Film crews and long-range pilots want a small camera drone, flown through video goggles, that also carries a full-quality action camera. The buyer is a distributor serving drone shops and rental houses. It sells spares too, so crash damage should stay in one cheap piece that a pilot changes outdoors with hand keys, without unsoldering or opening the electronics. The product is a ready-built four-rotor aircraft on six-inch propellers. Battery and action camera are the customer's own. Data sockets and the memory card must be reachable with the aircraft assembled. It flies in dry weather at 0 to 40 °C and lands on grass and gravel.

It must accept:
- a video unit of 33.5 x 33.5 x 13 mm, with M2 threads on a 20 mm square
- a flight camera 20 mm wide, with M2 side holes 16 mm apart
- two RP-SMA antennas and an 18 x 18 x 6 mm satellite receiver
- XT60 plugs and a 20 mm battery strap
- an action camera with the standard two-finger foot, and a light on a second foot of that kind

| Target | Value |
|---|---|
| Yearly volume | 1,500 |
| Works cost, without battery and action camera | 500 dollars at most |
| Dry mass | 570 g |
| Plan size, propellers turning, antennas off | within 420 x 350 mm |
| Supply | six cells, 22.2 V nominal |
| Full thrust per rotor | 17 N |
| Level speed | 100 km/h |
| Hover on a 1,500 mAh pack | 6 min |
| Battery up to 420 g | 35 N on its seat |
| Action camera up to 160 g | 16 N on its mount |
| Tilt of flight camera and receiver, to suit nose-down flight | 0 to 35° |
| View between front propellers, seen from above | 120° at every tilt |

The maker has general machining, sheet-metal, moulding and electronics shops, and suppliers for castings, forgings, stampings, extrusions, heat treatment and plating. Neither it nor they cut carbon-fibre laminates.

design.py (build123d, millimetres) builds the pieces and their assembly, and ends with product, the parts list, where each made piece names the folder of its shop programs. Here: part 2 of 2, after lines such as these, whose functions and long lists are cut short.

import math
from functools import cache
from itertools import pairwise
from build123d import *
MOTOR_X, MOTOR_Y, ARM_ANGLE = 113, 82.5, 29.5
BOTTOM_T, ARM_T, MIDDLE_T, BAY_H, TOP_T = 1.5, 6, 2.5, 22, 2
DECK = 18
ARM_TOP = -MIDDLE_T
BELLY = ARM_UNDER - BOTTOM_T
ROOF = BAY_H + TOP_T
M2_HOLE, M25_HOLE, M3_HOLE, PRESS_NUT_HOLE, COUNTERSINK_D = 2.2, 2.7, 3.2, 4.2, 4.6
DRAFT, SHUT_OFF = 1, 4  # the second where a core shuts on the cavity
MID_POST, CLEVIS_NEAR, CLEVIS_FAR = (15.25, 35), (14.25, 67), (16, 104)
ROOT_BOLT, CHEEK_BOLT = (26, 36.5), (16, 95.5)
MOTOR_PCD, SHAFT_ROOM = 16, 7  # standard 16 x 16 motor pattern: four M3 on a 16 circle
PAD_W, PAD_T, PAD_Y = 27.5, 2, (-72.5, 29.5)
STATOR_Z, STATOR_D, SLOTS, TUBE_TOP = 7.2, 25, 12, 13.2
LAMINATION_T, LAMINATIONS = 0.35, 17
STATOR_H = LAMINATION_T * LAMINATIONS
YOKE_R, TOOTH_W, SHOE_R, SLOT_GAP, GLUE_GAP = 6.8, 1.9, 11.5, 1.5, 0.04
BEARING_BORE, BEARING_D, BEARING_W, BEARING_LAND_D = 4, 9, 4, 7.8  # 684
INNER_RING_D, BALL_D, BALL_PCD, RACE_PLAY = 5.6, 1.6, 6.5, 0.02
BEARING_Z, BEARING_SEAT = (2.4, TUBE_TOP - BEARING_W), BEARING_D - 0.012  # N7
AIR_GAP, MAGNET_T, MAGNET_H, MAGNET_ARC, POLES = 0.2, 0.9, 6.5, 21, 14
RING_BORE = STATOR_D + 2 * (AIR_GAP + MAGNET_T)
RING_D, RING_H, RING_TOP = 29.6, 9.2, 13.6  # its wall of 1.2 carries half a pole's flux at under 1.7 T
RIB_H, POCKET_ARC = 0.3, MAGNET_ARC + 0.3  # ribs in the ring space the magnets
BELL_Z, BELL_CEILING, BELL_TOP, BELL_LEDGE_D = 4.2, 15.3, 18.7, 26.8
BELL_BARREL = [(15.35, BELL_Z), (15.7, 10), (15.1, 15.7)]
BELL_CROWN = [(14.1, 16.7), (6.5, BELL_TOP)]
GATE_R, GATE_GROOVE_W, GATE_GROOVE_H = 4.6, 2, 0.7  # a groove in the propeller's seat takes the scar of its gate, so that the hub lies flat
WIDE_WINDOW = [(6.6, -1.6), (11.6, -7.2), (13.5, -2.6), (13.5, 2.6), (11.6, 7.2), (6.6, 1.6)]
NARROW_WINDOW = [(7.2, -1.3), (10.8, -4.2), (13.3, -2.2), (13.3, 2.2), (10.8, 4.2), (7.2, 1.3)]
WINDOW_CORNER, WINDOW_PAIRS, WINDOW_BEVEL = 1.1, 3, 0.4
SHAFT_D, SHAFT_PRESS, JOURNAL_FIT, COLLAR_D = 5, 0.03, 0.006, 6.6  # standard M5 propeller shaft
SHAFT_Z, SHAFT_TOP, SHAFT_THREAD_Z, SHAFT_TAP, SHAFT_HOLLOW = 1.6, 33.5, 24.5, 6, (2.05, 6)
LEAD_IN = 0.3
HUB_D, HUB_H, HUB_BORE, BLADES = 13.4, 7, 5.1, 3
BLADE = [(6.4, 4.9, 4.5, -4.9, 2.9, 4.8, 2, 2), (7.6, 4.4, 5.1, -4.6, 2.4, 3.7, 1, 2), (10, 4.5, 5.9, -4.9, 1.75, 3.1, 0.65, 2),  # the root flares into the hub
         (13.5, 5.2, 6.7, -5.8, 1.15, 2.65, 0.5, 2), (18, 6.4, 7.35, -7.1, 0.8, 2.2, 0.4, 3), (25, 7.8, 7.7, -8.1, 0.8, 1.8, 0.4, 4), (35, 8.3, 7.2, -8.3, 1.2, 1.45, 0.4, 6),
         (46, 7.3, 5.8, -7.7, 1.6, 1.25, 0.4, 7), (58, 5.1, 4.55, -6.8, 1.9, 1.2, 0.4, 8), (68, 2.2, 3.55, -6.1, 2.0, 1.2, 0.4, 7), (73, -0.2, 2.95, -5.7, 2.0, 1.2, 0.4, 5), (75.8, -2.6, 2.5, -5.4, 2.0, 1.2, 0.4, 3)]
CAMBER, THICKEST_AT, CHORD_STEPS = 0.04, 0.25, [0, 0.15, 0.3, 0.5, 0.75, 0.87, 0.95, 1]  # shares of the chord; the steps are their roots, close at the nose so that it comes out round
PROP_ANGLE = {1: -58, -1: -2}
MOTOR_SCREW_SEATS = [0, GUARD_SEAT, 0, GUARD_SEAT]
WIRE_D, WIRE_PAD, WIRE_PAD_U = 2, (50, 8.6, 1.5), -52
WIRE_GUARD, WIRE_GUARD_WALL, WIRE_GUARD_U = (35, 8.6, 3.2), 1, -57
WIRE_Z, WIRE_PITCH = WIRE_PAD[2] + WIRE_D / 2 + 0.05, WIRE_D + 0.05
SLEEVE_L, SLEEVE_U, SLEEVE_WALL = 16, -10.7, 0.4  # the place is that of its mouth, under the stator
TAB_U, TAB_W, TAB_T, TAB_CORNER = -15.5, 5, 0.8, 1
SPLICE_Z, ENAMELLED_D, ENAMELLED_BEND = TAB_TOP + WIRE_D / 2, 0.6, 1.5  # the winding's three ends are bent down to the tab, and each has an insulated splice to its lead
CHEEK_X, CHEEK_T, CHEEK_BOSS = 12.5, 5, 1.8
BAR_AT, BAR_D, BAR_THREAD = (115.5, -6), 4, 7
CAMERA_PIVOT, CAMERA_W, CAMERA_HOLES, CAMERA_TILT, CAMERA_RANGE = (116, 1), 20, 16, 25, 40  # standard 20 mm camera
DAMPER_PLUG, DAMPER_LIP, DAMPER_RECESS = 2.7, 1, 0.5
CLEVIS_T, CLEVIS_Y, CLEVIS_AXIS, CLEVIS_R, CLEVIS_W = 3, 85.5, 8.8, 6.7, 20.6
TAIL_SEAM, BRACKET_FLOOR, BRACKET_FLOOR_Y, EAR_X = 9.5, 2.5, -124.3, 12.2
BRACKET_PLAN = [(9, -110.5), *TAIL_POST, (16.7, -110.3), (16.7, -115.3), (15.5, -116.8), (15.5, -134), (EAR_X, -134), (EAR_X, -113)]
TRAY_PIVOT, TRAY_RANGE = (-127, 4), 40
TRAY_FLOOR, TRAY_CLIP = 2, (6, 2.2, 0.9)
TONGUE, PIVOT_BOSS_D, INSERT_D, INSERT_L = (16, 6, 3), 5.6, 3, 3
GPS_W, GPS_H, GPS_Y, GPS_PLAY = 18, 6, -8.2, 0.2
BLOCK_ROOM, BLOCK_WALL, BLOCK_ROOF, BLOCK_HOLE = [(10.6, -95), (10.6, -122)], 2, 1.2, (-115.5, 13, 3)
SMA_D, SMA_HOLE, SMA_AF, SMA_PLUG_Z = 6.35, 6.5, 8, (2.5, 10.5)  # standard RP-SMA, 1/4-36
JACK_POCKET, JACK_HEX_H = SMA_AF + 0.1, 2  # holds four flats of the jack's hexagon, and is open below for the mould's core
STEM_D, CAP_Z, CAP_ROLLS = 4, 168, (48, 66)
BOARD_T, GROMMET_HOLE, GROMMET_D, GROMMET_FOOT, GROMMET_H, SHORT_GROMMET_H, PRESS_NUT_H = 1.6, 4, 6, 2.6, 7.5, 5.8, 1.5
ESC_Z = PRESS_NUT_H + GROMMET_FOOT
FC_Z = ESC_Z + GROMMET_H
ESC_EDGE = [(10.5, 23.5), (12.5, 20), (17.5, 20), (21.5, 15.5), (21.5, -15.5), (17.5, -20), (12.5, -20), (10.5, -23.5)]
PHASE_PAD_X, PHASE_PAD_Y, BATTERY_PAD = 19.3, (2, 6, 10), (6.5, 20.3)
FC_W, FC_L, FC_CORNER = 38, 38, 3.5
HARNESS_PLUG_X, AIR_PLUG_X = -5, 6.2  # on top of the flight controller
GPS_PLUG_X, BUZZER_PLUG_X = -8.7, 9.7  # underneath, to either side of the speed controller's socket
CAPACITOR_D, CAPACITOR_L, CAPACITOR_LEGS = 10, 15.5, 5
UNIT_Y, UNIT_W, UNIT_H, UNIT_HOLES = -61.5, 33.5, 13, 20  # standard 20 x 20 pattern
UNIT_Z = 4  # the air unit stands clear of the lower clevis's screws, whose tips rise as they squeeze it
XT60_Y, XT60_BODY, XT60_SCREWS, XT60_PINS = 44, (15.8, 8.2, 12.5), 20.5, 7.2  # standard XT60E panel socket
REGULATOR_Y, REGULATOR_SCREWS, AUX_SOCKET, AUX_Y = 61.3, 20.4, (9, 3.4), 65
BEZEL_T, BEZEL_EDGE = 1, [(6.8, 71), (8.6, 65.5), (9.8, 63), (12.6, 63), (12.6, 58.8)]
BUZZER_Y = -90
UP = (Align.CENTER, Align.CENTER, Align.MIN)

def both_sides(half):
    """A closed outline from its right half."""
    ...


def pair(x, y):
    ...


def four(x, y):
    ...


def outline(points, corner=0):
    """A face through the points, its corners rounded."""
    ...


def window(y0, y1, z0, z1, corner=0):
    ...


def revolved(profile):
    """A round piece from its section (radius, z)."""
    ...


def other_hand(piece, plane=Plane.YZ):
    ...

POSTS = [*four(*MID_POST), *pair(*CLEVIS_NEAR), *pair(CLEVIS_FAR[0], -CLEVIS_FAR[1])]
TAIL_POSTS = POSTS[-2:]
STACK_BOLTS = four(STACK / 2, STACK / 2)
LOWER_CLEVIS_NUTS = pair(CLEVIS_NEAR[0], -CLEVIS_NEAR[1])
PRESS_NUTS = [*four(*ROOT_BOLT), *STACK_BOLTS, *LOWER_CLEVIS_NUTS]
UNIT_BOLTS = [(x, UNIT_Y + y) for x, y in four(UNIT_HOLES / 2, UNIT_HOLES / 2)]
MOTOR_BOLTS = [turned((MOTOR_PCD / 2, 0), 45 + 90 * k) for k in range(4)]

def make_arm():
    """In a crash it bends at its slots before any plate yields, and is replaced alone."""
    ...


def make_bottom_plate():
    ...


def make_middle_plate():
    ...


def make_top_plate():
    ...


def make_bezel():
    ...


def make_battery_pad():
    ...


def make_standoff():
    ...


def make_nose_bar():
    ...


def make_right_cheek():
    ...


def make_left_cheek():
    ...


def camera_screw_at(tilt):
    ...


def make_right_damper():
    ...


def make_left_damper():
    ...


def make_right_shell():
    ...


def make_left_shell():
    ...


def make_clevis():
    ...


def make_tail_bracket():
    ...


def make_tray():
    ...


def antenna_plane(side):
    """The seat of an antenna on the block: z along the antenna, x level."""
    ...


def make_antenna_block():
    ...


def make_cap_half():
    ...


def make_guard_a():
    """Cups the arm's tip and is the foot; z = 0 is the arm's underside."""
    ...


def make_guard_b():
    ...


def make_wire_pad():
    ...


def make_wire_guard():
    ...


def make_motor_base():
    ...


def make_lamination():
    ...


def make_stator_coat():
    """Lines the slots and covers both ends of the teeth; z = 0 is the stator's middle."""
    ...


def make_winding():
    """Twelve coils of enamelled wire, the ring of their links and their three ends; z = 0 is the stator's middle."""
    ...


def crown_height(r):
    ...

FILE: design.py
def make_bell():
    bore, seat, ledge, blank = SHAFT_D / 2, (RING_D + GLUE_GAP) / 2, BELL_LEDGE_D / 2, BELL_BARREL[1][0] + 1
    (shoulder, shoulder_z), (rim, rim_z) = BELL_BARREL[-1], BELL_CROWN[0]
    with BuildPart() as bell:
        add(revolved([(1, 0), (blank, 0), (blank, crown_height(blank)), (1, crown_height(1))]))
        with BuildSketch(Plane.XY.offset(BELL_CEILING)):
            with PolarLocations(0, WINDOW_PAIRS):
                add(outline(WIDE_WINDOW, WINDOW_CORNER))
            with PolarLocations(0, WINDOW_PAIRS, 180 / WINDOW_PAIRS):
                add(outline(NARROW_WINDOW, WINDOW_CORNER))
        extrude(amount=BELL_TOP, mode=Mode.SUBTRACT)
        chamfer([edge for edge in bell.faces().filter_by(GeomType.CONE)[0].edges() if edge.geom_type not in (GeomType.CIRCLE, GeomType.LINE)], WINDOW_BEVEL)
        with BuildSketch(Plane.XZ):
            with BuildLine():
                ThreePointArc(*BELL_BARREL)
                Polyline(BELL_BARREL[-1], (rim + (BELL_TOP - rim_z) * (rim - shoulder) / (rim_z - shoulder_z), BELL_TOP), (bore, BELL_TOP), (bore, BELL_CEILING + LEAD_IN), (bore + LEAD_IN, BELL_CEILING),
                         (ledge, BELL_CEILING), (ledge, RING_TOP), (seat, RING_TOP), (seat, BELL_Z + 0.15), (seat + 0.15, BELL_Z), BELL_BARREL[0])
            make_face()
        revolve(axis=Axis.Z, mode=Mode.INTERSECT)
        with BuildSketch(Plane.XY.offset(BELL_TOP)):
            Circle(GATE_R + GATE_GROOVE_W / 2)
            Circle(GATE_R - GATE_GROOVE_W / 2, mode=Mode.SUBTRACT)
        extrude(amount=-GATE_GROOVE_H, mode=Mode.SUBTRACT)
    return bell.part


def make_flux_ring():
    bore, rim = RING_BORE / 2 - RIB_H, RING_D / 2
    with BuildPart() as ring:
        add(revolved([(bore, 0), (rim, 0), (rim, RING_H - LEAD_IN), (rim - LEAD_IN, RING_H), (bore, RING_H)]))
        with BuildSketch(Plane.XZ):
            add(window(bore - 1, RING_BORE / 2, 0, RING_H))
        pocket = revolve(axis=Axis.Z, revolution_arc=POCKET_ARC, mode=Mode.PRIVATE)
        with PolarLocations(0, POLES, (MAGNET_ARC - POCKET_ARC) / 2):
            add(pocket, mode=Mode.SUBTRACT)
    return ring.part


def make_magnet():
    with BuildPart() as magnet:
        with BuildSketch(Plane.XZ):
            add(window(STATOR_D / 2 + AIR_GAP, RING_BORE / 2 - 0.02, 0, MAGNET_H))
        revolve(axis=Axis.Z, revolution_arc=MAGNET_ARC)
    return magnet.part


def make_shaft():
    """It slides through both bearings by hand, so no force passes their balls; the O-ring then preloads them against its collar. Hardened to 34 HRC, it yields under 280 N sideways on the nut."""
    journal, seat, top = (BEARING_BORE - JOURNAL_FIT) / 2, (SHAFT_D + SHAFT_PRESS) / 2, SHAFT_D / 2
    with BuildPart() as shaft:
        add(revolved([(0, SHAFT_Z), (journal - 0.2, SHAFT_Z), (journal, SHAFT_Z + LEAD_IN), (journal, TUBE_TOP), (COLLAR_D / 2, TUBE_TOP), (COLLAR_D / 2, BELL_CEILING), (seat, BELL_CEILING),
                      (seat, BELL_TOP - 0.4), (top, BELL_TOP - 0.1), (top, SHAFT_TOP - 0.6), (top - 0.6, SHAFT_TOP), (0, SHAFT_TOP)]))
        drilled = SHAFT_Z + SHAFT_TAP + 1.5
        add(revolved([(0, SHAFT_Z), (2.5 / 2, SHAFT_Z), (2.5 / 2, SHAFT_Z + SHAFT_TAP), (2.05 / 2, SHAFT_Z + SHAFT_TAP), (2.05 / 2, drilled), (0, drilled + 0.4)]), mode=Mode.SUBTRACT)
        hollow, floor = SHAFT_HOLLOW[0] / 2, SHAFT_TOP - SHAFT_HOLLOW[1]
        add(revolved([(0, SHAFT_TOP), (hollow, SHAFT_TOP), (hollow, floor), (0, floor - 0.4)]), mode=Mode.SUBTRACT)
    return shaft.part


def blade_line(row, side):
    """Points from leading to trailing edge of one section: its back (1), its face (-1) or its mean line (0). All sections but the tip curve round the axis."""
    r, lead, lead_z, trail, trail_z, thick, edge, taper = row
    nose = lambda s: thick * math.sqrt(1 - (1 - s / THICKEST_AT) ** 2)
    tail = lambda s: thick - (thick - edge) * ((s - THICKEST_AT) / (1 - THICKEST_AT)) ** taper
    mean = lambda s: lead_z + (trail_z - lead_z) * s + CAMBER * (lead - trail) * 4 * s * (1 - s)
    flat = [(lead + (trail - lead) * s, mean(s) + side * (nose if s < THICKEST_AT else tail)(s) / 2) for s in (step * step for step in CHORD_STEPS)]
    return [(r if row == BLADE[-1] else math.sqrt(r * r - y * y), y, z) for y, z in flat]


def blade_section(row):
    back, face = blade_line(row, 1), blade_line(row, -1)
    round_the_nose = Edge.make_spline([*back[:0:-1], *face], parameters=[*(-step for step in CHORD_STEPS[:0:-1]), *CHORD_STEPS])
    return Wire([round_the_nose, Edge.make_line(face[-1], back[-1])])


@cache
def make_propeller_ccw():
    """A blade pulls 340 N at 25,000 rpm on a root of 32 mm2. Full thrust cones it up by 3.5, and it then bears 17 MPa at the hub and 22 MPa at most."""
    waist = HUB_H / 2 * math.tan(math.radians(2 * DRAFT))
    sections = [blade_section(row) for row in BLADE]
    blade = Solid(Shell([Face.make_surface(sections[0]), *Shell.make_loft(sections).faces(), Face(sections[-1])]))
    with BuildPart() as propeller:
        add(revolved([(0, 0), (HUB_D / 2 - waist, 0), (HUB_D / 2, HUB_H / 2), (HUB_D / 2 - waist, HUB_H), (0, HUB_H)]), rotation=(0, 0, 180 / BLADES))
        with PolarLocations(0, BLADES):
            add(blade)
        Cylinder(HUB_BORE / 2, 3 * HUB_H, mode=Mode.SUBTRACT)
    return propeller.part


def make_propeller_cw():
    return other_hand(make_propeller_ccw(), Plane.XZ)


# ---- Boards, bare
def make_esc():
    with BuildPart() as board:
        with BuildSketch():
            add(outline(both_sides(ESC_EDGE)))
            with Locations(*STACK_BOLTS):
                Circle(GROMMET_HOLE / 2, mode=Mode.SUBTRACT)
        extrude(amount=BOARD_T)
    return board.part


def make_flight_controller():
    with BuildPart() as board:
        with BuildSketch():
            RectangleRounded(FC_W, FC_L, FC_CORNER)
            with Locations(*STACK_BOLTS):
                Circle(GROMMET_HOLE / 2, mode=Mode.SUBTRACT)
        extrude(amount=BOARD_T)
    return board.part


# ---- Bought parts
def make_screw(d, length, kind="button"):
    """ISO 7380 button head, ISO 7045 pan head or ISO 10642 countersunk."""
    r, tip = d / 2, 0.12 * d
    head, height = {3: (2.85, 1.65), 2.5: (2.35, 1.4), 2: (2, 1.6)}[d]
    with BuildPart() as screw:
        with BuildSketch(Plane.XZ):
            with BuildLine():
                if kind == "countersunk":
                    Polyline((0, 0), (2.24, 0), (r, -1.24), (r, tip - length), (r - tip, -length), (0, -length), close=True)
                else:
                    rim, flat = (0.25, 0.42 * head) if kind == "button" else (0.7, 0.6 * head)
                    Polyline((flat, height), (0, height), (0, -length), (r - tip, -length), (r, tip - length), (r, 0), (head, 0), (head, rim))
                    RadiusArc((head, rim), (flat, height), -head)
            make_face()
        revolve(axis=Axis.Z)
        with BuildSketch(Plane.XY.offset(0 if kind == "countersunk" else height)):
            RegularPolygon(d / 3, 6, major_radius=False)
        extrude(amount=-d / 3, mode=Mode.SUBTRACT)
    return screw.part


def make_tube(bore, d, height):
    return revolved([(bore / 2, 0), (d / 2, 0), (d / 2, height), (bore / 2, height)])


def make_nut(bore, across, height):
    corner = across / math.sqrt(3)
    with BuildPart() as nut:
        with BuildSketch():
            RegularPolygon(across / 2, 6, major_radius=False)
        extrude(amount=height)
        add(revolved([(bore / 2, 0), (across / 2 - 0.1, 0), (corner + 0.1, 0.4), (corner + 0.1, height - 0.4), (across / 2 - 0.1, height), (bore / 2, height)]), mode=Mode.INTERSECT)
    return nut.part


def make_prop_nut():
    with BuildPart() as nut:
        add(make_nut(SHAFT_D, 8, 4.6))
        add(revolved([(SHAFT_D / 2, 0), (5.4, 0), (5.4, 0.6), (3.8, 1.4), (3.8, 5.6), (3.2, 6.5), (SHAFT_D / 2, 6.5)]))
    return nut.part


def make_stack_nut():
    with BuildPart() as nut:
        add(make_nut(3, 5.5, 2.4))
        add(revolved([(1.5, 2.4), (2.6, 2.4), (2.6, 3.6), (2.2, 4), (1.5, 4)]))
    return nut.part


def make_press_nut():
    return revolved([(1.5, -0.9), (PRESS_NUT_HOLE / 2, -0.9), (PRESS_NUT_HOLE / 2, 0), (3.15, 0), (3.15, PRESS_NUT_H), (1.5, PRESS_NUT_H)])


def make_unit_spacer():
    """Its shoulder stands in the deck's hole."""
    bore, shoulder = M2_HOLE / 2, M3_HOLE / 2 - 0.05
    return revolved([(bore, -1), (shoulder - 0.2, -1), (shoulder, -0.7), (shoulder, 0), (2.5, 0), (2.5, UNIT_Z), (bore, UNIT_Z)])


def make_lead_sleeve():
    """As shrunk: on tab and leads, then on the leads alone. Its origin is the motor's."""
    on_tab, on_leads = (SPLICE_Z - TAB_T / 2, WIRE_D + TAB_T, 0.5), (WIRE_Z, WIRE_D + 0.1, WIRE_D / 2)  # the bore's middle, height and corner
    with BuildPart() as sleeve:
        for wall, mode in ((SLEEVE_WALL, Mode.ADD), (0, Mode.SUBTRACT)):
            for u, (z, height, corner) in ((SLEEVE_U, on_tab), (TAB_U, on_tab), (SLEEVE_U - SLEEVE_L, on_leads)):
                with BuildSketch(Plane.YZ.offset(u)):
                    with Locations((0, z)):
                        RectangleRounded(3 * WIRE_PITCH + 2 * wall, height + 2 * wall, corner + wall)
            loft(ruled=True, mode=mode)
    return sleeve.part


def make_insert():
    return revolved([(1, 0), (INSERT_D / 2, 0), (INSERT_D / 2, -INSERT_L), (1, -INSERT_L)])


def make_outer_ring():
    """With its shields, and its balls as one ring"""
    r, w = BEARING_D / 2, BEARING_W
    with BuildPart() as ring:
        add(revolved([(3.8, 0), (r, 0), (r, w), (3.8, w), (3.8, w - 0.3), (2.85, w - 0.3), (2.85, 0.3), (3.8, 0.3)]))
        with Locations((0, 0, w / 2)):
            Torus(BALL_PCD / 2, BALL_D / 2)
    return ring.part


def make_inner_ring():
    """The balls run in its groove, and so hold it along the shaft both ways."""
    with BuildPart() as ring:
        add(make_tube(BEARING_BORE, INNER_RING_D, BEARING_W))
        with Locations((0, 0, BEARING_W / 2)):
            Torus(BALL_PCD / 2, BALL_D / 2 + RACE_PLAY, mode=Mode.SUBTRACT)
    return ring.part


def make_o_ring():
    with BuildPart() as ring:
        Torus(BEARING_BORE / 2 + 0.5, 0.5)
    return ring.part


def make_grommet(height):
    r, neck, top = GROMMET_D / 2, GROMMET_HOLE / 2, GROMMET_FOOT + BOARD_T
    return revolved([(1.5, 0), (r, 0), (r, GROMMET_FOOT), (neck, GROMMET_FOOT), (neck, top), (r, top), (r, height - 0.5), (r - 0.3, height), (1.5, height)])


def make_camera():
    """Looks along +y; the origin is midway between its lower side holes."""
    middle = Plane((0, 0, CAMERA_HOLES / 2), x_dir=(1, 0, 0), z_dir=(0, 1, 0))
    with BuildPart() as camera:
        with BuildSketch(middle.offset(-9.5)):
            RectangleRounded(CAMERA_W, 20.8, 1.5)
        extrude(amount=13.5)
        with BuildSketch(middle.offset(4)):
            RectangleRounded(17, 19, 7)
        extrude(amount=4)
        with BuildSketch(middle.offset(7.5)):
            RectangleRounded(CAMERA_W, 23.3, 7)
        extrude(amount=8.5)
        chamfer(camera.faces().sort_by(Axis.Y)[-1].edges(), 0.6)
        with BuildSketch(middle.offset(16)):
            RectangleRounded(17, 20.3, 5.8)
        extrude(amount=-1.2, mode=Mode.SUBTRACT)
        with Locations(*[Location((x, 0, z), (0, 90, 0)) for x in (CAMERA_W / 2, -CAMERA_W / 2) for z in (0, CAMERA_HOLES)]):
            Cylinder(1, 8, mode=Mode.SUBTRACT)
    return camera.part


def make_lens():
    with BuildPart() as lens:
        with BuildSketch(Plane.XZ):
            with BuildLine():
                Polyline((0, 1.6), (0, 0), (7.8, 0), (7.8, 0.4))
                RadiusArc((7.8, 0.4), (0, 1.6), -26)
            make_face()
        revolve(axis=Axis.Z)
    return lens.part


def make_air_unit():
    with BuildPart() as unit:
        with BuildSketch() as plan:
            Rectangle(UNIT_W, UNIT_W)
            chamfer(plan.vertices(), 3)
        extrude(amount=UNIT_H)
        with BuildSketch(Plane.XY.offset(UNIT_H)):
            with GridLocations(3, 0, 7, 1):
                Rectangle(1.2, 24)
        extrude(amount=-0.8, mode=Mode.SUBTRACT)
        with BuildSketch(Plane.YZ.offset(-UNIT_W / 2)):
            with Locations((0, 1.9)):
                SlotOverall(8.6, 3)  # USB-C
        extrude(amount=5, mode=Mode.SUBTRACT)
        with BuildSketch(Plane.YZ.offset(UNIT_W / 2)):
            with Locations((0, 1.5)):
                Rectangle(11.5, 1.1)  # memory card
            with Locations((-7, 7)):
                Circle(0.8)
        extrude(amount=-3, mode=Mode.SUBTRACT)
        with Locations(*four(UNIT_HOLES / 2, UNIT_HOLES / 2)):
            Cylinder(1, 5.5, align=UP, mode=Mode.SUBTRACT)
    return unit.part


def make_xt60():
    """z = 0 is its mouth, flush with the top plate."""
    length, width, depth = XT60_BODY
    with BuildPart() as socket:
        with BuildSketch():
            RectangleRounded(length, width, 1.3)
        extrude(amount=-depth)
        with BuildSketch(Plane.XY.offset(-TOP_T)):
            SlotOverall(27, width)
            with Locations(*pair(XT60_SCREWS / 2, 0)):
                Circle(2.5 / 2, mode=Mode.SUBTRACT)
        extrude(amount=-3.5)
        with BuildSketch() as mouth:
            Rectangle(length - 1.6, width - 1.6)
            chamfer(mouth.vertices().group_by(Axis.X)[-1], 2)  # the minus side
        extrude(amount=-8, mode=Mode.SUBTRACT)
        with Locations(*pair(XT60_PINS / 2, 0)):
            Cylinder(3.5 / 2, 3 * depth, mode=Mode.SUBTRACT)
    return socket.part


def make_xt60_pin():
    depth = XT60_BODY[2]
    return revolved([(0, -0.8), (1.3, -0.8), (1.75, -1.4), (1.75, -depth), (2.2, -depth), (2.2, -depth - 4.2), (0, -depth - 4.2)])


def make_regulator():
    """Hangs under the top plate, z = 0; its socket stands up through plate and bezel."""
    with BuildPart() as unit:
        with BuildSketch():
            with Locations((0, REGULATOR_Y)):
                SlotOverall(REGULATOR_SCREWS + 4, 4)
            with Locations((0, AUX_Y)):
                RectangleRounded(18, 16, 1)
            with Locations(*pair(REGULATOR_SCREWS / 2, REGULATOR_Y)):
                Circle(1, mode=Mode.SUBTRACT)
        extrude(amount=-5)
        with BuildSketch():
            with Locations((0, AUX_Y)):
                RectangleRounded(*AUX_SOCKET, 1.1)
                Rectangle(AUX_SOCKET[0] - 1.6, AUX_SOCKET[1] - 1.4, mode=Mode.SUBTRACT)
        extrude(amount=TOP_T + BEZEL_T - 0.3)
    return unit.part

def make_capacitor():
    """Lies along +y from the board's edge; its legs lie on z = 0."""
    with BuildPart() as capacitor:
        with BuildSketch(Plane((0, 0.3, 0.3), z_dir=(0, 1, 0))):
            Circle(CAPACITOR_D / 2)
        extrude(amount=CAPACITOR_L)
        fillet(capacitor.edges().filter_by(GeomType.CIRCLE), 0.6)
        with Locations(*pair(CAPACITOR_LEGS / 2, -1.5)):
            Box(0.6, 5, 0.6, align=UP)
    return capacitor.part


def make_gps():
    with BuildPart() as gps:
        Box(GPS_W, GPS_W, GPS_H - 2.5, align=UP)
        with BuildSketch(Plane.XY.offset(GPS_H - 2.5)):
            RectangleRounded(GPS_W - 1.5, GPS_W - 1.5, 2)
        extrude(amount=2.5)
        chamfer(gps.faces().sort_by(Axis.Z)[-1].edges(), 0.4)
    return gps.part


def make_buzzer():
    return revolved([(0, 0), (4.5, 0), (4.5, 5.5), (1, 5.5), (1, 4.5), (0, 4.5)])


def make_jack():
    with BuildPart() as jack:
        add(revolved([(0, -8), (1.4, -8), (1.4, -BLOCK_WALL - 1), (SMA_D / 2, -BLOCK_WALL - 1), (SMA_D / 2, 7.5), (0, 7.5)]))
        with BuildSketch(Plane.XY.offset(-BLOCK_WALL)):
            RegularPolygon(SMA_AF / 2, 6, major_radius=False, rotation=30)
        extrude(amount=-JACK_HEX_H)
    return jack.part


def make_plug():
    length = SMA_PLUG_Z[1] - SMA_PLUG_Z[0]
    with BuildPart() as plug:
        add(make_nut(SMA_D, SMA_AF, length))
        with Locations((0, 0, 5)):
            Cylinder(SMA_D / 2, length - 5, align=UP)
    return plug.part


def make_stem():
    """Semi-rigid coaxial cable in its sleeve, with the element at its top."""
    foot, r = SMA_PLUG_Z[1], STEM_D / 2
    return revolved([(0, foot), (3.1, foot), (3.1, 17), (2.8, 17.6), (3, 19), (2.6, 20.5), (2.6, 27), (r, 27.4), (r, CAP_Z - 3), (6, CAP_Z - 3), (6, CAP_Z + 2), (0, CAP_Z + 2)])


if __name__ == "__main__":
    deck = Pos(0, 0, DECK)
    at = lambda points, z: [deck * Pos(x, y, z) for x, y in points]
    from_below = lambda points, z: [place * Rot(180, 0, 0) for place in at(points, z)]
    sideways = lambda x, y, z: [deck * Pos(side * x, y, z) * Rot(0, side * 90, 0) for side in (1, -1)]
    CORNERS = ["front right", "front left", "rear left", "rear right"]
    HANDS = [1, -1, 1, -1]
    arms = [deck * Pos(x, y, ARM_TOP) * Rot(0, 0, angle) for (x, y), angle in zip(four(MOTOR_X, MOTOR_Y), (ARM_ANGLE, 180 - ARM_ANGLE, 180 + ARM_ANGLE, -ARM_ANGLE))]
    rotors = [deck * Pos(x, y, ARM_TOP) * Rot(0, 0, PROP_ANGLE[hand]) for (x, y), hand in zip(four(MOTOR_X, MOTOR_Y), HANDS)]
    antennas = [deck * antenna_plane(side).location for side in (1, -1)]
    eye = deck * Pos(0, *CAMERA_PIVOT) * Rot(CAMERA_TILT, 0, 0)
    tail = deck * Pos(0, *TRAY_PIVOT)
    damper_seat = CHEEK_X + DAMPER_PLUG - DAMPER_RECESS
    up = lambda z: Pos(0, 0, z)

    arm, standoff, clevis, guard_a, guard_b = make_arm(), make_standoff(), make_clevis(), make_guard_a(), make_guard_b()
    wire_pad, wire_guard, lead_sleeve, stator_coat, cap_half = make_wire_pad(), make_wire_guard(), make_lead_sleeve(), make_stator_coat(), make_cap_half()
    base, lamination, winding, bell, flux_ring, magnet, shaft = make_motor_base(), make_lamination(), make_winding(), make_bell(), make_flux_ring(), make_magnet(), make_shaft()
    inner_ring, outer_ring, o_ring, washer = make_inner_ring(), make_outer_ring(), make_o_ring(), make_tube(2.7, 6, 0.5)
    propeller_cw, propeller_ccw, prop_nut = make_propeller_cw(), make_propeller_ccw(), make_prop_nut()
    press_nut, stack_nut, spacer, insert = make_press_nut(), make_stack_nut(), make_unit_spacer(), make_insert()
    grommet, short_grommet = make_grommet(GROMMET_H), make_grommet(SHORT_GROMMET_H)
    jack, jack_nut, plug, stem, xt60_pin = make_jack(), make_nut(SMA_D, SMA_AF, 1.7), make_plug(), make_stem(), make_xt60_pin()
    m3 = {length: make_screw(3, length) for length in (8, 10, 12, 16, 30)}
    m25 = {length: make_screw(2.5, length) for length in (5, 10)}
    m2 = {length: make_screw(2, length, "pan") for length in (6, 8)}
    unit_screw = make_screw(2, 10, "countersunk")

    assembly = Compound(children=[
        deck * up(-MIDDLE_T) * make_middle_plate(),  # Middle plate-1
        deck * up(BELLY) * make_bottom_plate(),  # Bottom plate-1
        deck * up(BAY_H) * make_top_plate(),  # Top plate-1
        *[place * up(-ARM_T / 2) * Rot(90 - 90 * hand, 0, 0) * arm for place, hand in zip(arms, HANDS)],  # Arm
        *[place * standoff for place in at(POSTS, 0)],  # Standoff
        *[place * press_nut for place in at(PRESS_NUTS, 0)],  # Press nut
        *[place * m3[12] for place in from_below(four(*ROOT_BOLT), BELLY)],  # Root screw
        *[place * m3[16] for place in from_below(four(*MID_POST), BELLY)],  # Post screw
        *[place * m3[30] for place in from_below(STACK_BOLTS, BELLY)],  # Stack screw
        *[place * m3[8] for place in from_below([*pair(*CLEVIS_NEAR), *pair(*CHEEK_BOLT)], -MIDDLE_T)],  # Deck screw
        *[place * m3[8] for place in at([*four(*MID_POST), *TAIL_POSTS], ROOF)],  # Top screw
        deck * up(ROOF) * make_battery_pad(),  # Battery pad-1
        deck * make_right_shell(),  # Right shell-1
        deck * make_left_shell(),  # Left shell-1
        deck * up(ROOF) * clevis,  # Clevis-1
        deck * up(-MIDDLE_T) * Rot(180, 0, 0) * clevis,  # Clevis-2
        *[place * m3[10] for place in [*at([*pair(*CLEVIS_NEAR), *pair(*CLEVIS_FAR)], ROOF + CLEVIS_T), *from_below(TAIL_POSTS, -MIDDLE_T - CLEVIS_T)]],  # Clevis screw
        *[place * m3[8] for place in from_below(LOWER_CLEVIS_NUTS, -MIDDLE_T - CLEVIS_T)],  # Short clevis screw
        deck * make_right_cheek(),  # Right cheek-1
        deck * make_left_cheek(),  # Left cheek-1
        deck * make_right_damper(),  # Right damper-1
        deck * make_left_damper(),  # Left damper-1
        deck * Pos(-CHEEK_X, *BAR_AT) * Rot(0, 90, 0) * make_nose_bar(),  # Nose bar-1
        *[place * m25[10] for place in sideways(CHEEK_X + CHEEK_T, *BAR_AT)],  # Bar screw
        eye * make_camera(),  # Camera-1
        eye * Pos(0, 14.8, CAMERA_HOLES / 2) * Rot(-90, 0, 0) * make_lens(),  # Lens-1
        *[place * m2[8] for place in [*sideways(damper_seat, *CAMERA_PIVOT), *sideways(damper_seat, *camera_screw_at(CAMERA_TILT))]],  # Camera screw
        deck * make_tail_bracket(),  # Tail bracket-1
        tail * make_tray(),  # Receiver tray-1
        tail * Pos(0, GPS_Y, TRAY_FLOOR) * make_gps(),  # Satellite receiver-1
        *[place * insert for place in sideways(EAR_X, *TRAY_PIVOT)],  # Tray insert
        *[place * m2[6] for place in sideways(BRACKET_PLAN[-3][0], *TRAY_PIVOT)],  # Tray screw
        deck * make_antenna_block(),  # Antenna block-1
        *[place * jack for place in antennas],  # Antenna jack
        *[place * Rot(0, 0, 30) * jack_nut for place in antennas],  # Jack nut
        *[place * up(SMA_PLUG_Z[0]) * Rot(0, 0, 30) * plug for place in antennas],  # Antenna plug
        *[place * stem for place in antennas],  # Antenna stem
        *[place * up(CAP_Z) * Rot(0, 0, roll + turn) * cap_half for place, roll in zip(antennas, CAP_ROLLS) for turn in (0, 180)],  # Cap half
        deck * up(ESC_Z) * make_esc(),  # Speed controller-1
        deck * up(FC_Z) * make_flight_controller(),  # Flight controller-1
        *[place * grommet for place in at(STACK_BOLTS, ESC_Z - GROMMET_FOOT)],  # Grommet
        *[place * short_grommet for place in at(STACK_BOLTS, FC_Z - GROMMET_FOOT)],  # Short grommet
        *[place * Rot(0, 0, 30) * stack_nut for place in at(STACK_BOLTS, FC_Z - GROMMET_FOOT + SHORT_GROMMET_H)],  # Stack nut
        deck * Pos(0, ESC_EDGE[0][1], ESC_Z + BOARD_T) * make_capacitor(),  # Capacitor-1
        deck * Pos(0, UNIT_Y, UNIT_Z) * make_air_unit(),  # Air unit-1
        *[place * spacer for place in at(UNIT_BOLTS, 0)],  # Unit spacer
        *[place * unit_screw for place in from_below(UNIT_BOLTS, -MIDDLE_T + 0.06)],  # Unit screw
        deck * Pos(0, BUZZER_Y, 0) * make_buzzer(),  # Buzzer-1
        deck * Pos(0, XT60_Y, ROOF) * make_xt60(),  # Battery socket-1
        *[place * xt60_pin for place in at(pair(XT60_PINS / 2, XT60_Y), ROOF)],  # Battery pin
        *[place * m25[5] for place in at(pair(XT60_SCREWS / 2, XT60_Y), ROOF)],  # Socket screw
        deck * up(BAY_H) * make_regulator(),  # Regulator-1
        deck * up(ROOF) * make_bezel(),  # Bezel-1
        *[place * m2[6] for place in at(pair(REGULATOR_SCREWS / 2, REGULATOR_Y), ROOF + BEZEL_T)],  # Bezel screw
        *[place * up(-ARM_T) * guard_a for place in arms[0::2]],  # Arm guard A
        *[place * up(-ARM_T) * guard_b for place in arms[1::2]],  # Arm guard B
        *[place * Pos(WIRE_PAD_U, 0, 0) * wire_pad for place in arms],  # Wire pad
        *[place * Pos(WIRE_GUARD_U, 0, WIRE_PAD[2]) * wire_guard for place in arms],  # Wire guard
        *[place * lead_sleeve for place in arms],  # Lead sleeve
        *[place * Pos(x, hand * y, -ARM_T - seat) * Rot(180, 0, 0) * m3[10] for place, hand in zip(arms, HANDS) for (x, y), seat in zip(MOTOR_BOLTS, MOTOR_SCREW_SEATS)],  # Motor screw
        *[place * base for place in arms],  # Motor base
        *[place * up(STATOR_Z + k * LAMINATION_T) * lamination for place in arms for k in range(LAMINATIONS)],  # Lamination
        *[place * up(STATOR_Z + STATOR_H / 2) * stator_coat for place in arms],  # Stator coat
        *[place * up(STATOR_Z + STATOR_H / 2) * winding for place in arms],  # Winding
        *[place * up(z) * outer_ring for place in arms for z in BEARING_Z],  # Bearing outer ring
        *[place * up(z) * inner_ring for place in rotors for z in BEARING_Z],  # Bearing inner ring
        *[place * bell for place in rotors],  # Bell
        *[place * up(RING_TOP - RING_H) * flux_ring for place in rotors],  # Flux ring
        *[place * up(RING_TOP - MAGNET_H) * Rot(0, 0, k * 360 / POLES) * magnet for place in rotors for k in range(POLES)],  # Magnet
        *[place * shaft for place in rotors],  # Shaft
        *[place * up((SHAFT_Z + BEARING_Z[0]) / 2) * o_ring for place in rotors],  # O-ring
        *[place * up(SHAFT_Z - 0.5) * washer for place in rotors],  # Shaft washer
        *[place * up(SHAFT_Z - 0.5) * Rot(180, 0, 0) * m25[5] for place in rotors],  # Shaft screw
        *[place * up(BELL_TOP) * propeller_cw for place in rotors[0::2]],  # Propeller CW
        *[place * up(BELL_TOP) * propeller_ccw for place in rotors[1::2]],  # Propeller CCW
        *[place * up(BELL_TOP + HUB_H) * prop_nut for place in rotors],  # Propeller nut
    ])

    def copies(name, count, group=0):
        """The names of a piece's copies, count of them to each group."""
        return [f"{name}-{group * count + k + 1}" for k in range(count)]

    def spot(place, *point):
        return [round(v, 2) for v in (place * Pos(*point)).position]

    def way(place, *direction):
        return [round(v, 4) for v in (place * Pos(*direction)).position - place.position]

    def made(name, material, finish, **more):
        return {name: {"folder": name.lower().replace(" ", "_"), "material": material, "finish": finish, **more}}

    def bought(name, what, finish, material=None, grams=None, **more):
        return {name: {"bought": what, "finish": finish, **({"material": material, "grams": grams} if material else {}), **more}}

    def thread(male, d, pitch, start, end):
        return {"male": male, "d": d, "pitch": pitch, "from": list(start), "to": list(end)}

    def put(names, direction=(0, 0, 1), travel=40, **more):
        return {"put": [names] if isinstance(names, str) else names, "from": list(direction), "travel": travel, **more}

    def cable(d, finish, *points):
        """points: place and heading on the frame, from the deck; or a body's name, place and heading."""
        return {"d": d, "finish": finish, "through": [list(p) if isinstance(p[0], str) else ["frame", spot(deck, *p[0]), list(p[1])] for p in points]}

    def motor_lead(k, lane):
        """One of three phase leads, from the winding along the arm to its pad."""
        place, v = arms[k], lane * HANDS[k] * WIRE_PITCH
        sx, sy = four(1, 1)[k]
        along = [("frame", spot(place, u, v, z), way(place, -1, 0, 0))
                 for u, z in ((SLEEVE_U, SPLICE_Z), (TAB_U, SPLICE_Z), (WIRE_PAD_U + WIRE_PAD[0] / 2, WIRE_Z), (WIRE_PAD_U - WIRE_PAD[0] / 2 + 2, WIRE_Z))]
        ear = ((sx * (37 - 1.4 * lane), sy * (36 + 1.5 * lane), 2.2), (-sx * 0.7, -sy * 0.7, 0))  # clear of the deck's edge
        notch = ((sx * (22.8 - 1.25 * lane), sy * (21.5 + 1.65 * lane), 2.2), (-sx * 0.7, -sy * 0.7, 0))
        x, y, z = LEADS_IN_BULGE[1 + lane]
        pad = ((sx * PHASE_PAD_X, sy * PHASE_PAD_Y[1 + lane], ESC_Z - WIRE_D / 2), (-sx * 0.7, -sy * 0.7, 0))
        return cable(WIRE_D, "black rubber", *along, ear, notch, ((sx * x, sy * y, z), (0, -sy, 0)), pad)

    def battery_lead(side, colour, loop_z):
        """80 long: a service loop in the front bay, which crosses over to the far pin."""
        return cable(3.4, colour, ((side * BATTERY_PAD[0], BATTERY_PAD[1], ESC_TOP + 1.7), FORE), ((side * 8, 33, ESC_TOP + 1.7), (side * 0.2, 1, 0)), ((side * 13.5, LOOP_Y, loop_z), FORE),
                     ((side * 3, LOOP_Y + 10.5, loop_z), (-side, 0, 0)), ((-side * 7.5, LOOP_Y, (loop_z + CUP_Z) / 2), (0, -1, (CUP_Z - loop_z) / 20)), ((-side * 6.6, XT60_Y, CUP_Z), (side * 0.15, -1, 0)))

    DOWN, LEFT, RIGHT, FORE, AFT = (0, 0, -1), (-1, 0, 0), (1, 0, 0), (0, 1, 0), (0, -1, 0)
    TPU_BLACK, ANODISED, BRIGHT, GOLD = "#303032 plastic", "black anodised", "stainless steel", "brass"
    CAMERA, SOCKET = "digital FPV camera 20 mm, 1/1.3 inch, 155 deg, 5 V 1 W", "XT60E-M panel socket 60 A"
    ANTENNA = "5.8 GHz antenna element on semi-rigid coax with RP-SMA plug"
    PLUG_Y, LOOP_Y, CUP_Z, RED = 23, 55, ROOF - XT60_BODY[2] - 2.4, "#b01818 plastic"
    ESC_TOP, FC_TOP, UNIT_TOP = ESC_Z + BOARD_T, FC_Z + BOARD_T, UNIT_Z + UNIT_H
    LEADS_IN_BULGE = [(22.4, 10, 1), (21.9, 13, 3.1), (19.9, 14, 3.1)]  # the longest lead passes under the other two

    def motor_steps(k):
        n = k + 1
        low, high = [[f"Bearing outer ring-{2 * k + i}", f"Bearing inner ring-{2 * k + i}"] for i in (1, 2)]
        sheets = copies("Lamination", LAMINATIONS, k)
        # The sheets are stacked in the die. The finished rotor is balanced in two planes to 3 mg, with dabs of epoxy putty that aren't drawn
        return [{"group": f"stator {n}", "steps": [{"put": sheets[:1]}, *[put(name, travel=5) for name in sheets[1:]], {"put": [f"Stator coat-{n}"], "in_place": "poured"}, {"put": [f"Winding-{n}"], "in_place": "wound"}]},
                {"group": f"rotor {n}", "steps": [{"put": [f"Bell-{n}"]}, put(f"Flux ring-{n}", DOWN), put(copies("Magnet", POLES, k), DOWN), put(f"Shaft-{n}", DOWN)]},
                {"group": f"motor {n}", "steps": [{"put": [f"Motor base-{n}"]}, put(low, DOWN), put(high), put(f"@stator {n}"), put(f"Lead sleeve-{n}", way(arms[k], -1, 0, 0), 20), put(f"@rotor {n}"),
                                                  put(f"O-ring-{n}", DOWN), put(f"Shaft washer-{n}", DOWN), put(f"Shaft screw-{n}", DOWN)]}]

    def fit_motor(k):
        """Two screws clamp the motor; their heads locate the guard, and the other two hold it."""
        screws = copies("Motor screw", 4, k)
        return [put(f"@motor {k + 1}"), put(screws[0::2], DOWN), put(f"Arm guard {'AB'[k % 2]}-{k // 2 + 1}", DOWN), put(screws[1::2], DOWN)]

    def fit_posts(posts, screws):
        """One gripper holds a standoff while its screw is driven."""
        return [step for post, screw in zip(posts, screws) for step in (put(post), put(screw, DOWN))]

    def both_ways(name, first=1):
        return [put(f"{name}-{first}", RIGHT, 20), put(f"{name}-{first + 1}", LEFT, 20)]

    standoffs, cheeks = copies("Standoff", len(POSTS)), ["Right cheek-1", "Left cheek-1"]
    locked_screws = [
        *zip([*copies("Root screw", 4), *copies("Stack screw", 4), *copies("Short clevis screw", 2)], copies("Press nut", len(PRESS_NUTS))),
        *zip([*copies("Post screw", 4), *copies("Deck screw", 4)], [*standoffs[:6], *cheeks]),
        *zip([*copies("Top screw", 4), *copies("Clevis screw", 6)], [*standoffs[:6], *cheeks, *standoffs[6:]]), *zip(copies("Top screw", 2, 2), standoffs[6:]),
        *[(name, f"Motor base-{k + 1}") for k in range(4) for name in copies("Motor screw", 4, k)],
        *zip(copies("Shaft screw", 4), copies("Shaft", 4)), *zip(copies("Tray screw", 2), copies("Tray insert", 2)),
        *[(name, into) for screw, count, into in (("Bar screw", 2, "Nose bar-1"), ("Camera screw", 4, "Camera-1"), ("Unit screw", 4, "Air unit-1")) for name in copies(screw, count)],
    ]

    product = {
        "name": "BOB57 six-inch cinematic FPV quadcopter",
        "yearly": 1500,
        "pieces": {
            **made("Middle plate", "aluminium 7075-T6", ANODISED), **made("Bottom plate", "aluminium 7075-T6", ANODISED), **made("Top plate", "aluminium 7075-T6", ANODISED),
            **made("Arm", "aluminium 7075-T6", ANODISED), **made("Bezel", "aluminium 7075-T6", ANODISED),
            **made("Standoff", "aluminium 6061-T6", ANODISED), **made("Nose bar", "aluminium 6061-T6", ANODISED),
            **made("Right cheek", "aluminium 7075-T6", ANODISED), **made("Left cheek", "aluminium 7075-T6", ANODISED),
            **made("Right damper", "silicone", "#48484a plastic"), **made("Left damper", "silicone", "#48484a plastic"),
            **made("Right shell", "PC", "#3a3a3c plastic"), **made("Left shell", "PC", "#3a3a3c plastic"),
            **made("Clevis", "TPU", TPU_BLACK), **made("Tail bracket", "PA6", TPU_BLACK), **made("Receiver tray", "PA6", TPU_BLACK), **made("Antenna block", "TPU", TPU_BLACK),
            **made("Arm guard A", "TPU", TPU_BLACK), **made("Arm guard B", "TPU", TPU_BLACK), **made("Cap half", "ASA", "#3a3a3c plastic"),
            **made("Battery pad", "rubber", "black rubber"), **made("Wire pad", "rubber", "black rubber"), **made("Wire guard", "PC", "#68686a plastic"),  # the guard is smoked and translucent
            **made("Motor base", "aluminium 7075-T6", ANODISED), **made("Bell", "aluminium 7075-T6", ANODISED),
            **made("Lamination", "electrical steel M270-35A", "steel"), **made("Flux ring", "mild steel S235", "zinc steel"),
            **made("Shaft", "stainless steel 420", BRIGHT, threads=[thread(True, SHAFT_D, 0.8, (0, 0, SHAFT_TOP), (0, 0, SHAFT_THREAD_Z))]),
            **made("Propeller CW", "PC", "#808082 plastic"), **made("Propeller CCW", "PC", "#808082 plastic"),
            **made("Speed controller", "FR4", "black plastic"), **made("Flight controller", "FR4", "black plastic"),
            **bought("Winding", "enamelled copper wire 0.6, three-phase winding for 1500 rpm/V, 25.2 V 35 A peak", "copper", "copper", 9),
            **bought("Stator coat", "insulating epoxy resin, class F, 0.2 thick", "#2f6b4f paint", "epoxy resin", 0.45),
            **bought("Magnet", "arc magnet N52H 6.5 x 5 x 0.9", "nickel", "steel", 0.21),  # sintered neodymium
            **bought("Bearing outer ring", "BEARING 684", "steel"), **bought("Bearing inner ring", "BEARING 684", "steel"),
            **bought("O-ring", "ORING 4x1", "black rubber"), **bought("Shaft washer", "ISO7089 M2.5", GOLD), **bought("Shaft screw", "ISO7380 M2.5x5", BRIGHT),
            **bought("Propeller nut", "DIN 6926 flanged lock nut M5", BRIGHT, "steel", 1.7, threads=[thread(False, SHAFT_D, 0.8, (0, 0, 0), (0, 0, 6.5))]),
            **bought("Press nut", "CLINCH M3", "blackened steel"), **bought("Stack nut", "ISO10511 M3", BRIGHT), **bought("Tray insert", "INSERT M2x3", GOLD),
            **bought("Root screw", "ISO7380 M3x12", BRIGHT), **bought("Post screw", "ISO7380 M3x16", BRIGHT), **bought("Stack screw", "ISO7380 M3x30", BRIGHT),
            **bought("Deck screw", "ISO7380 M3x8", BRIGHT), **bought("Top screw", "ISO7380 M3x8", BRIGHT), **bought("Motor screw", "ISO7380 M3x10", "blackened steel"),
            **bought("Clevis screw", "ISO7380 M3x10", BRIGHT), **bought("Short clevis screw", "ISO7380 M3x8", BRIGHT),
            **bought("Bar screw", "ISO7380 M2.5x10", BRIGHT), **bought("Socket screw", "ISO7380 M2.5x5", BRIGHT), **bought("Unit screw", "ISO10642 M2x10", BRIGHT),
            **bought("Camera screw", "ISO7045 M2x8", BRIGHT), **bought("Tray screw", "ISO7045 M2x6", BRIGHT), **bought("Bezel screw", "ISO7045 M2x6", BRIGHT),
            **bought("Grommet", "silicone board grommet M3, 6 x 7.5", "black rubber", "silicone", 0.15), **bought("Short grommet", "silicone board grommet M3, 6 x 5.8", "black rubber", "silicone", 0.11),
            **bought("Unit spacer", f"nylon shoulder spacer M2, 5 x {UNIT_Z}", "black plastic", "PA6", 0.08), **bought("Lead sleeve", f"heat-shrink tube 6.4, {SLEEVE_L} long", "black rubber", "rubber", 0.12),
            **bought("Camera", CAMERA, "#262628 plastic", "aluminium", 15.5, threads=[thread(False, 2, 0.4, (side * CAMERA_W / 2, 0, z), (side * (CAMERA_W / 2 - 4), 0, z)) for side in (1, -1) for z in (0, CAMERA_HOLES)]),
            **bought("Lens", CAMERA, "#141820 plastic", "glass", 0.5),
            **bought("Air unit", "digital video transmitter and control link 33.5 x 33.5 x 13, 7.4 to 26.4 V 9 W", "#4a4a4c paint", "aluminium", 16, threads=[thread(False, 2, 0.4, (x, y, 0), (x, y, 5.5)) for x, y in four(UNIT_HOLES / 2, UNIT_HOLES / 2)]),
            **bought("Satellite receiver", "GNSS receiver module 18 x 18 x 6 with patch antenna, 5 V 0.15 W", "#5a5852 plastic", "ceramic", 5),
            **bought("Battery socket", SOCKET, "black plastic", "PA6", 2, threads=[thread(False, 2.5, 0.45, (x, 0, -TOP_T), (x, 0, -TOP_T - 3.5)) for x, _ in pair(XT60_SCREWS / 2, 0)]),
            **bought("Battery pin", SOCKET, GOLD, "brass", 1.4),
            **bought("Regulator", "step-down regulator module with socket, 7 to 60 V in, 5 V 2 A out", "black plastic", "FR4", 3, threads=[thread(False, 2, 0.4, (x, y, 0), (x, y, -5)) for x, y in pair(REGULATOR_SCREWS / 2, REGULATOR_Y)]),
            **bought("Capacitor", "low-ESR electrolytic capacitor 470 uF 35 V", "#202848 plastic", "aluminium", 2.2),
            **bought("Buzzer", "active buzzer 9 x 5.5, 5 V 30 mA", "black plastic", "ABS", 0.8),
            **bought("Antenna jack", "RP-SMA bulkhead jack for a pigtail", GOLD, "brass", 2.6, threads=[thread(True, SMA_D, 0.706, (0, 0, 7.5), (0, 0, -0.5))]),
            **bought("Jack nut", "SMA lock nut 1/4-36", GOLD, "brass", 0.35, threads=[thread(False, SMA_D, 0.706, (0, 0, 0), (0, 0, 1.7))]),
            **bought("Antenna plug", ANTENNA, GOLD, "brass", 2.4, threads=[thread(False, SMA_D, 0.706, (0, 0, 0), (0, 0, 5))]),
            **bought("Antenna stem", ANTENNA, "#3a3a3c plastic", "copper", 8.5),
        },
        "bodies": {
            "frame": ["Middle plate-1"],
            **{f"{corner} rotor": [f"{name}-{k + 1}" for name in ("Bell", "Flux ring", "Shaft", "O-ring", "Shaft washer", "Shaft screw", "Propeller nut")]
               + [f"Propeller {'CW' if HANDS[k] > 0 else 'CCW'}-{k // 2 + 1}", *copies("Magnet", POLES, k), *copies("Bearing inner ring", 2, k)] for k, corner in enumerate(CORNERS)},
            "camera": ["Camera-1", "Lens-1", *copies("Camera screw", 4)],
            "tray": ["Receiver tray-1", "Satellite receiver-1", *copies("Tray insert", 2), *copies("Tray screw", 2)],
        },
        "joins": [
            *[[name, "Middle plate-1", "press"] for name in copies("Press nut", len(PRESS_NUTS))],  # a knurled shank, hardened for sheet to 90 HRB, that broaches its seat after anodising; drawn plain
            *[[name, f"Motor base-{k + 1}", "glue"] for k in range(4) for name in copies("Lamination", LAMINATIONS, k)],
            *[[*sheets, "press"] for k in range(4) for sheets in pairwise(copies("Lamination", LAMINATIONS, k))],
            *[[f"Stator coat-{k + 1}", other, "glue"] for k in range(4) for other in (copies("Lamination", LAMINATIONS, k)[-1], f"Winding-{k + 1}")],  # fused on the stack; the winding is varnished
            *[[name, f"Motor base-{k + 1}", "press"] for k in range(4) for name in copies("Bearing outer ring", 2, k)],  # a light press with retaining compound
            *[[name, f"Flux ring-{k + 1}", "glue"] for k in range(4) for name in copies("Magnet", POLES, k)],
            *[[f"{a}-{n}", f"{b}-{n}", how] for n in (1, 2, 3, 4) for a, b, how in (("Flux ring", "Bell", "glue"), ("Shaft", "Bell", "press"))],
            *[[screw, into, "glue"] for screw, into in locked_screws],  # no bond: a locking patch on the thread, which a hand key undoes and sets again
            *[[name, f"Antenna stem-{k + 1}", "glue"] for k in (0, 1) for name in copies("Cap half", 2, k)], *[[*copies("Cap half", 2, k), "glue"] for k in (0, 1)],
            *[[name, "Receiver tray-1", "press"] for name in copies("Tray insert", 2)],  # knurled and set with heat
            # Self-adhesive film, which peels off for a repair
            *[[f"{a}-{n}", f"{b}-{n}", "glue"] for n in (1, 2, 3, 4) for a, b in (("Wire pad", "Arm"), ("Wire guard", "Wire pad"))],
            ["Battery pad-1", "Top plate-1", "glue"], ["Satellite receiver-1", "Receiver tray-1", "glue"], ["Buzzer-1", "Middle plate-1", "glue"],
            ["Capacitor-1", "Speed controller-1", "solder"],
        ],
        "joints": [
            *[{"name": corner, "type": "hinge", "on": "frame", "moves": f"{corner} rotor", "at": spot(place, 0, 0, TUBE_TOP), "axis": [0, 0, 1]} for corner, place in zip(CORNERS, rotors)],
            {"name": "camera tilt", "type": "hinge", "on": "frame", "moves": "camera", "at": spot(eye, 0, 0, 0), "axis": [1, 0, 0], "range": [-CAMERA_TILT, CAMERA_RANGE - CAMERA_TILT], "holds_by": ["Camera screw-3", "Right damper-1"]},
            {"name": "tray tilt", "type": "hinge", "on": "frame", "moves": "tray", "at": spot(tail, 0, 0, 0), "axis": [1, 0, 0], "range": [0, TRAY_RANGE], "holds_by": ["Tray screw-1", "Tail bracket-1"]},
        ],
        "stops": [
            *[{"joint": "camera tilt", "at": end, "between": ["Camera screw-3", "Right damper-1"]} for end in (-CAMERA_TILT, CAMERA_RANGE - CAMERA_TILT)],
            *[{"joint": "tray tilt", "at": end, "between": ["Receiver tray-1", "Tail bracket-1"]} for end in (0, TRAY_RANGE)],
        ],
        # 6.4 mN m/A: 14 A steady, 35 A at the peak; 25,000 rpm under the propeller's load
        "drives": [{"joint": corner, "by": [f"Winding-{k + 1}", f"Flux ring-{k + 1}"], "rated": 0.09, "peak": 0.22, "speed": 150000, "brake": False} for k, corner in enumerate(CORNERS)],
        "tools": [{"on": "Clevis-1", "at": spot(deck, 0, CLEVIS_Y, ROOF + CLEVIS_AXIS), "payload_kg": 0.16}, {"on": "Top plate-1", "at": spot(deck, 0, sum(PAD_Y) / 2, ROOF + PAD_T), "payload_kg": 0.42}],
        "balances": True,
        # Battery rail: 6S pack, 22.2 V (25.2 V full), XT60 socket, two 14 AWG leads to the speed controller; 10 A in hover, held to 56 A in a climb, 140 A in bursts.
        #   Each motor: one three-phase bridge of 55 A, three 18 AWG leads; no encoder or brake, back-EMF commutates. Limited to 14 A steady and 35 A peak.
        #   Regulator: from the socket's pins, 5 V 2 A to the action camera's socket.
        #   Flight controller: battery rail (0.7 A), four throttle signals and the current reading through the eight-way harness.
        # 12 V rail: flight controller, 2 A; the air unit and its serial link through the six-way harness, and the camera through its coax, 0.83 A together.
        # 5 V rail: flight controller, 0.3 A; satellite receiver with its serial link, and buzzer. 3.3 V rail: processor, gyro, barometer, log memory.
        # Stop: no button; the radio link disarms all four bridges, and pulling the pack cuts every rail.
        "cables": [
            *[motor_lead(k, lane) for k in range(4) for lane in (-1, 0, 1)],
            battery_lead(1, RED, 6), battery_lead(-1, "black rubber", 11.5),
            *[cable(1.2, colour, ((side * XT60_PINS / 2, XT60_Y + 2.6, CUP_Z), (0, 0.7, 0.7)), ((side * XT60_PINS / 2, AUX_Y - 8, BAY_H - 3), FORE)) for side, colour in ((-1, RED), (1, "black rubber"))],
            *[cable(0.8, "#d8d8d8 plastic", ((x, -PLUG_Y, ESC_TOP + 1.5), AFT), ((x + HARNESS_PLUG_X / 2, -PLUG_Y - 3.5, (ESC_TOP + FC_TOP) / 2 + 1.3), (0, 0, 1)), ((x + HARNESS_PLUG_X, -FC_L / 2, FC_TOP + 1.5), FORE))
              for x in (-3.5, -2.5, -1.5, -0.5, 0.5, 1.5, 2.5, 3.5)],
            cable(2, "black rubber", ((AIR_PLUG_X, -FC_L / 2, FC_TOP + 1.5), AFT), ((AIR_PLUG_X, UNIT_Y + UNIT_W / 2, UNIT_Z + 6), AFT)),
            cable(1.6, "black rubber", ("camera", spot(eye, 0, -9.5, 12), way(eye, 0, -1, 0)), ((0, 94, 6.5), AFT), ((8, 77, 4), AFT), ((-7, 54, 0.9), AFT), ((-7, -24, 0.9), AFT), ((0, UNIT_Y + UNIT_W / 2, UNIT_Z + 2.5), AFT)),
            *[cable(1.2, "black rubber", ((side * 8, UNIT_Y - UNIT_W / 2, UNIT_Z + 10), AFT), ((side * 5, -95, 10), AFT), ("frame", spot(place, 0, 0, -8), way(place, 0, 0, 1))) for side, place in zip((1, -1), antennas)],
            cable(1.6, "#c85a28 plastic", ((GPS_PLUG_X, -FC_L / 2, FC_Z - 1.5), AFT), ((GPS_PLUG_X, -42, UNIT_TOP + 1.5), AFT), ((-6, -63, UNIT_TOP + 1.5), AFT), ((2, -80, UNIT_TOP + 1.5), AFT), ((0, -104, 8), AFT), ((0, -117, 8), AFT), ("tray", spot(tail, 0, GPS_Y + GPS_W / 2, TRAY_FLOOR + 2), way(tail, 0, -1, 0))),
            cable(1.2, "black rubber", ((BUZZER_PLUG_X, -FC_L / 2, FC_Z - 1.5), AFT), ((10, -42, UNIT_TOP + 1), AFT), ((11, -78, UNIT_TOP + 1), AFT), ((3, BUZZER_Y, 5.5), DOWN)),
        ],
        "order": [
            *[step for k in range(4) for step in motor_steps(k)],
            {"group": "speed controller", "steps": [{"put": ["Speed controller-1"]}, put(copies("Grommet", 4), travel=10), put("Capacitor-1")]},
            {"group": "flight controller", "steps": [{"put": ["Flight controller-1"]}, put(copies("Short grommet", 4), travel=10)]},
            {"group": "right cheek", "steps": [{"put": ["Right cheek-1"]}, put("Right damper-1", LEFT, 10)]},
            {"group": "left cheek", "steps": [{"put": ["Left cheek-1"]}, put("Left damper-1", RIGHT, 10)]},

            {"group": "nose", "steps": [{"put": ["Camera-1", "Lens-1"]}, put("@right cheek", RIGHT, 20), put("Nose bar-1", LEFT), put("@left cheek", LEFT, 20), *both_ways("Bar screw"), *both_ways("Camera screw"), *both_ways("Camera screw", 3)]},
            {"group": "tray", "steps": [{"put": ["Receiver tray-1"]}, *both_ways("Tray insert"), put("Satellite receiver-1")]},
            {"group": "tail", "steps": [{"put": ["Tail bracket-1"]}, put("@tray"), *both_ways("Tray screw")]},
            {"group": "antenna block", "steps": [{"put": ["Antenna block-1"]}, *[step for n, place in zip((1, 2), antennas) for step in (put(f"Antenna jack-{n}", way(place, 0, 0, -1), 22), put(f"Jack nut-{n}", way(place, 0, 0, 1), 12))]]},
            *[{"group": f"antenna {k + 1}", "steps": [{"put": [f"Antenna stem-{k + 1}", f"Antenna plug-{k + 1}"]}, *[put(name, way(place * Rot(0, 0, CAP_ROLLS[k]), side, 0, 0), 20) for name, side in zip(copies("Cap half", 2, k), (1, -1))]]} for k, place in enumerate(antennas)],
            {"group": "top", "steps": [{"put": ["Top plate-1"]}, put(["Battery socket-1", *copies("Battery pin", 2)], DOWN), put(copies("Socket screw", 2)), put("Regulator-1", DOWN), put("Bezel-1"), put(copies("Bezel screw", 2))]},
            # The deck lies upside down in a nest. Eight pins in the root and post holes locate arms and bottom plate until the stack screws clamp them
            {"put": ["Middle plate-1"]}, put(copies("Press nut", len(PRESS_NUTS))), *[put(name, DOWN) for name in copies("Arm", 4)], put("Bottom plate-1", DOWN),
            put(copies("Stack screw", 4), DOWN), put(copies("Root screw", 4), DOWN),
            *fit_posts(standoffs[:6], [*copies("Post screw", 4), *copies("Deck screw", 2)]),
            *[step for k in range(4) for step in fit_motor(k)], put(copies("Wire pad", 4)), put(copies("Wire guard", 4)),
            put("@speed controller"), put("@flight controller"), put(copies("Stack nut", 4)),
            put(copies("Unit spacer", 4)), put("Air unit-1"), put(copies("Unit screw", 4), DOWN), put("Buzzer-1"),
            # The lower clevis covers the air unit's two rear screws, so it goes on after them
            put("Clevis-2", DOWN), put(copies("Short clevis screw", 2), DOWN), *fit_posts(standoffs[6:], copies("Clevis screw", 2, 2)),
            put("@nose", FORE, 60), put(copies("Deck screw", 2, 1), DOWN),
            put("@tail"), put(["Right shell-1", "Left shell-1"]), put("@antenna block"),
            # The battery leads are soldered to the socket with the top held 40 above the bay; they coil down as it closes, and let it lift again for a repair
            put("@top"), put(copies("Top screw", 6)), put("Clevis-1"), put(copies("Clevis screw", 4)), put("Battery pad-1"),
            *[put(f"@antenna {k + 1}", way(place, 0, 0, 1), 20) for k, place in enumerate(antennas)],
            put([*copies("Propeller CW", 2), *copies("Propeller CCW", 2)]), put(copies("Propeller nut", 4)),
        ],
        "show": [
            {"move": {"camera tilt": -CAMERA_TILT}, "seconds": 0.8},
            {"move": {**{corner: -hand * 360 for corner, hand in zip(CORNERS, HANDS)}, "camera tilt": CAMERA_RANGE - CAMERA_TILT, "tray tilt": TRAY_RANGE}, "seconds": 1.7},
            {"move": {corner: -hand * 2160 for corner, hand in zip(CORNERS, HANDS)}, "seconds": 2.5, "steady": True},
            {"move": {**{corner: -hand * 2520 for corner, hand in zip(CORNERS, HANDS)}, "camera tilt": 0, "tray tilt": 0}, "seconds": 1.2},
        ],
        "spec": {"grams": 570, "volts": 22.2, "mates": [["Motor base-1", f"PCD {MOTOR_PCD}"], ["Shaft-1", "M5"]],
                 # One rotor's full thrust; pack and action camera at full throttle
                 "loads": [{"on": "Motor base-1", "newtons": 17, "way": [0, 0, 1]}, {"on": "Top plate-1", "newtons": 35, "way": [0, 0, -1]}, {"on": "Clevis-1", "newtons": 16, "way": [0, 0, -1]}]},
    }
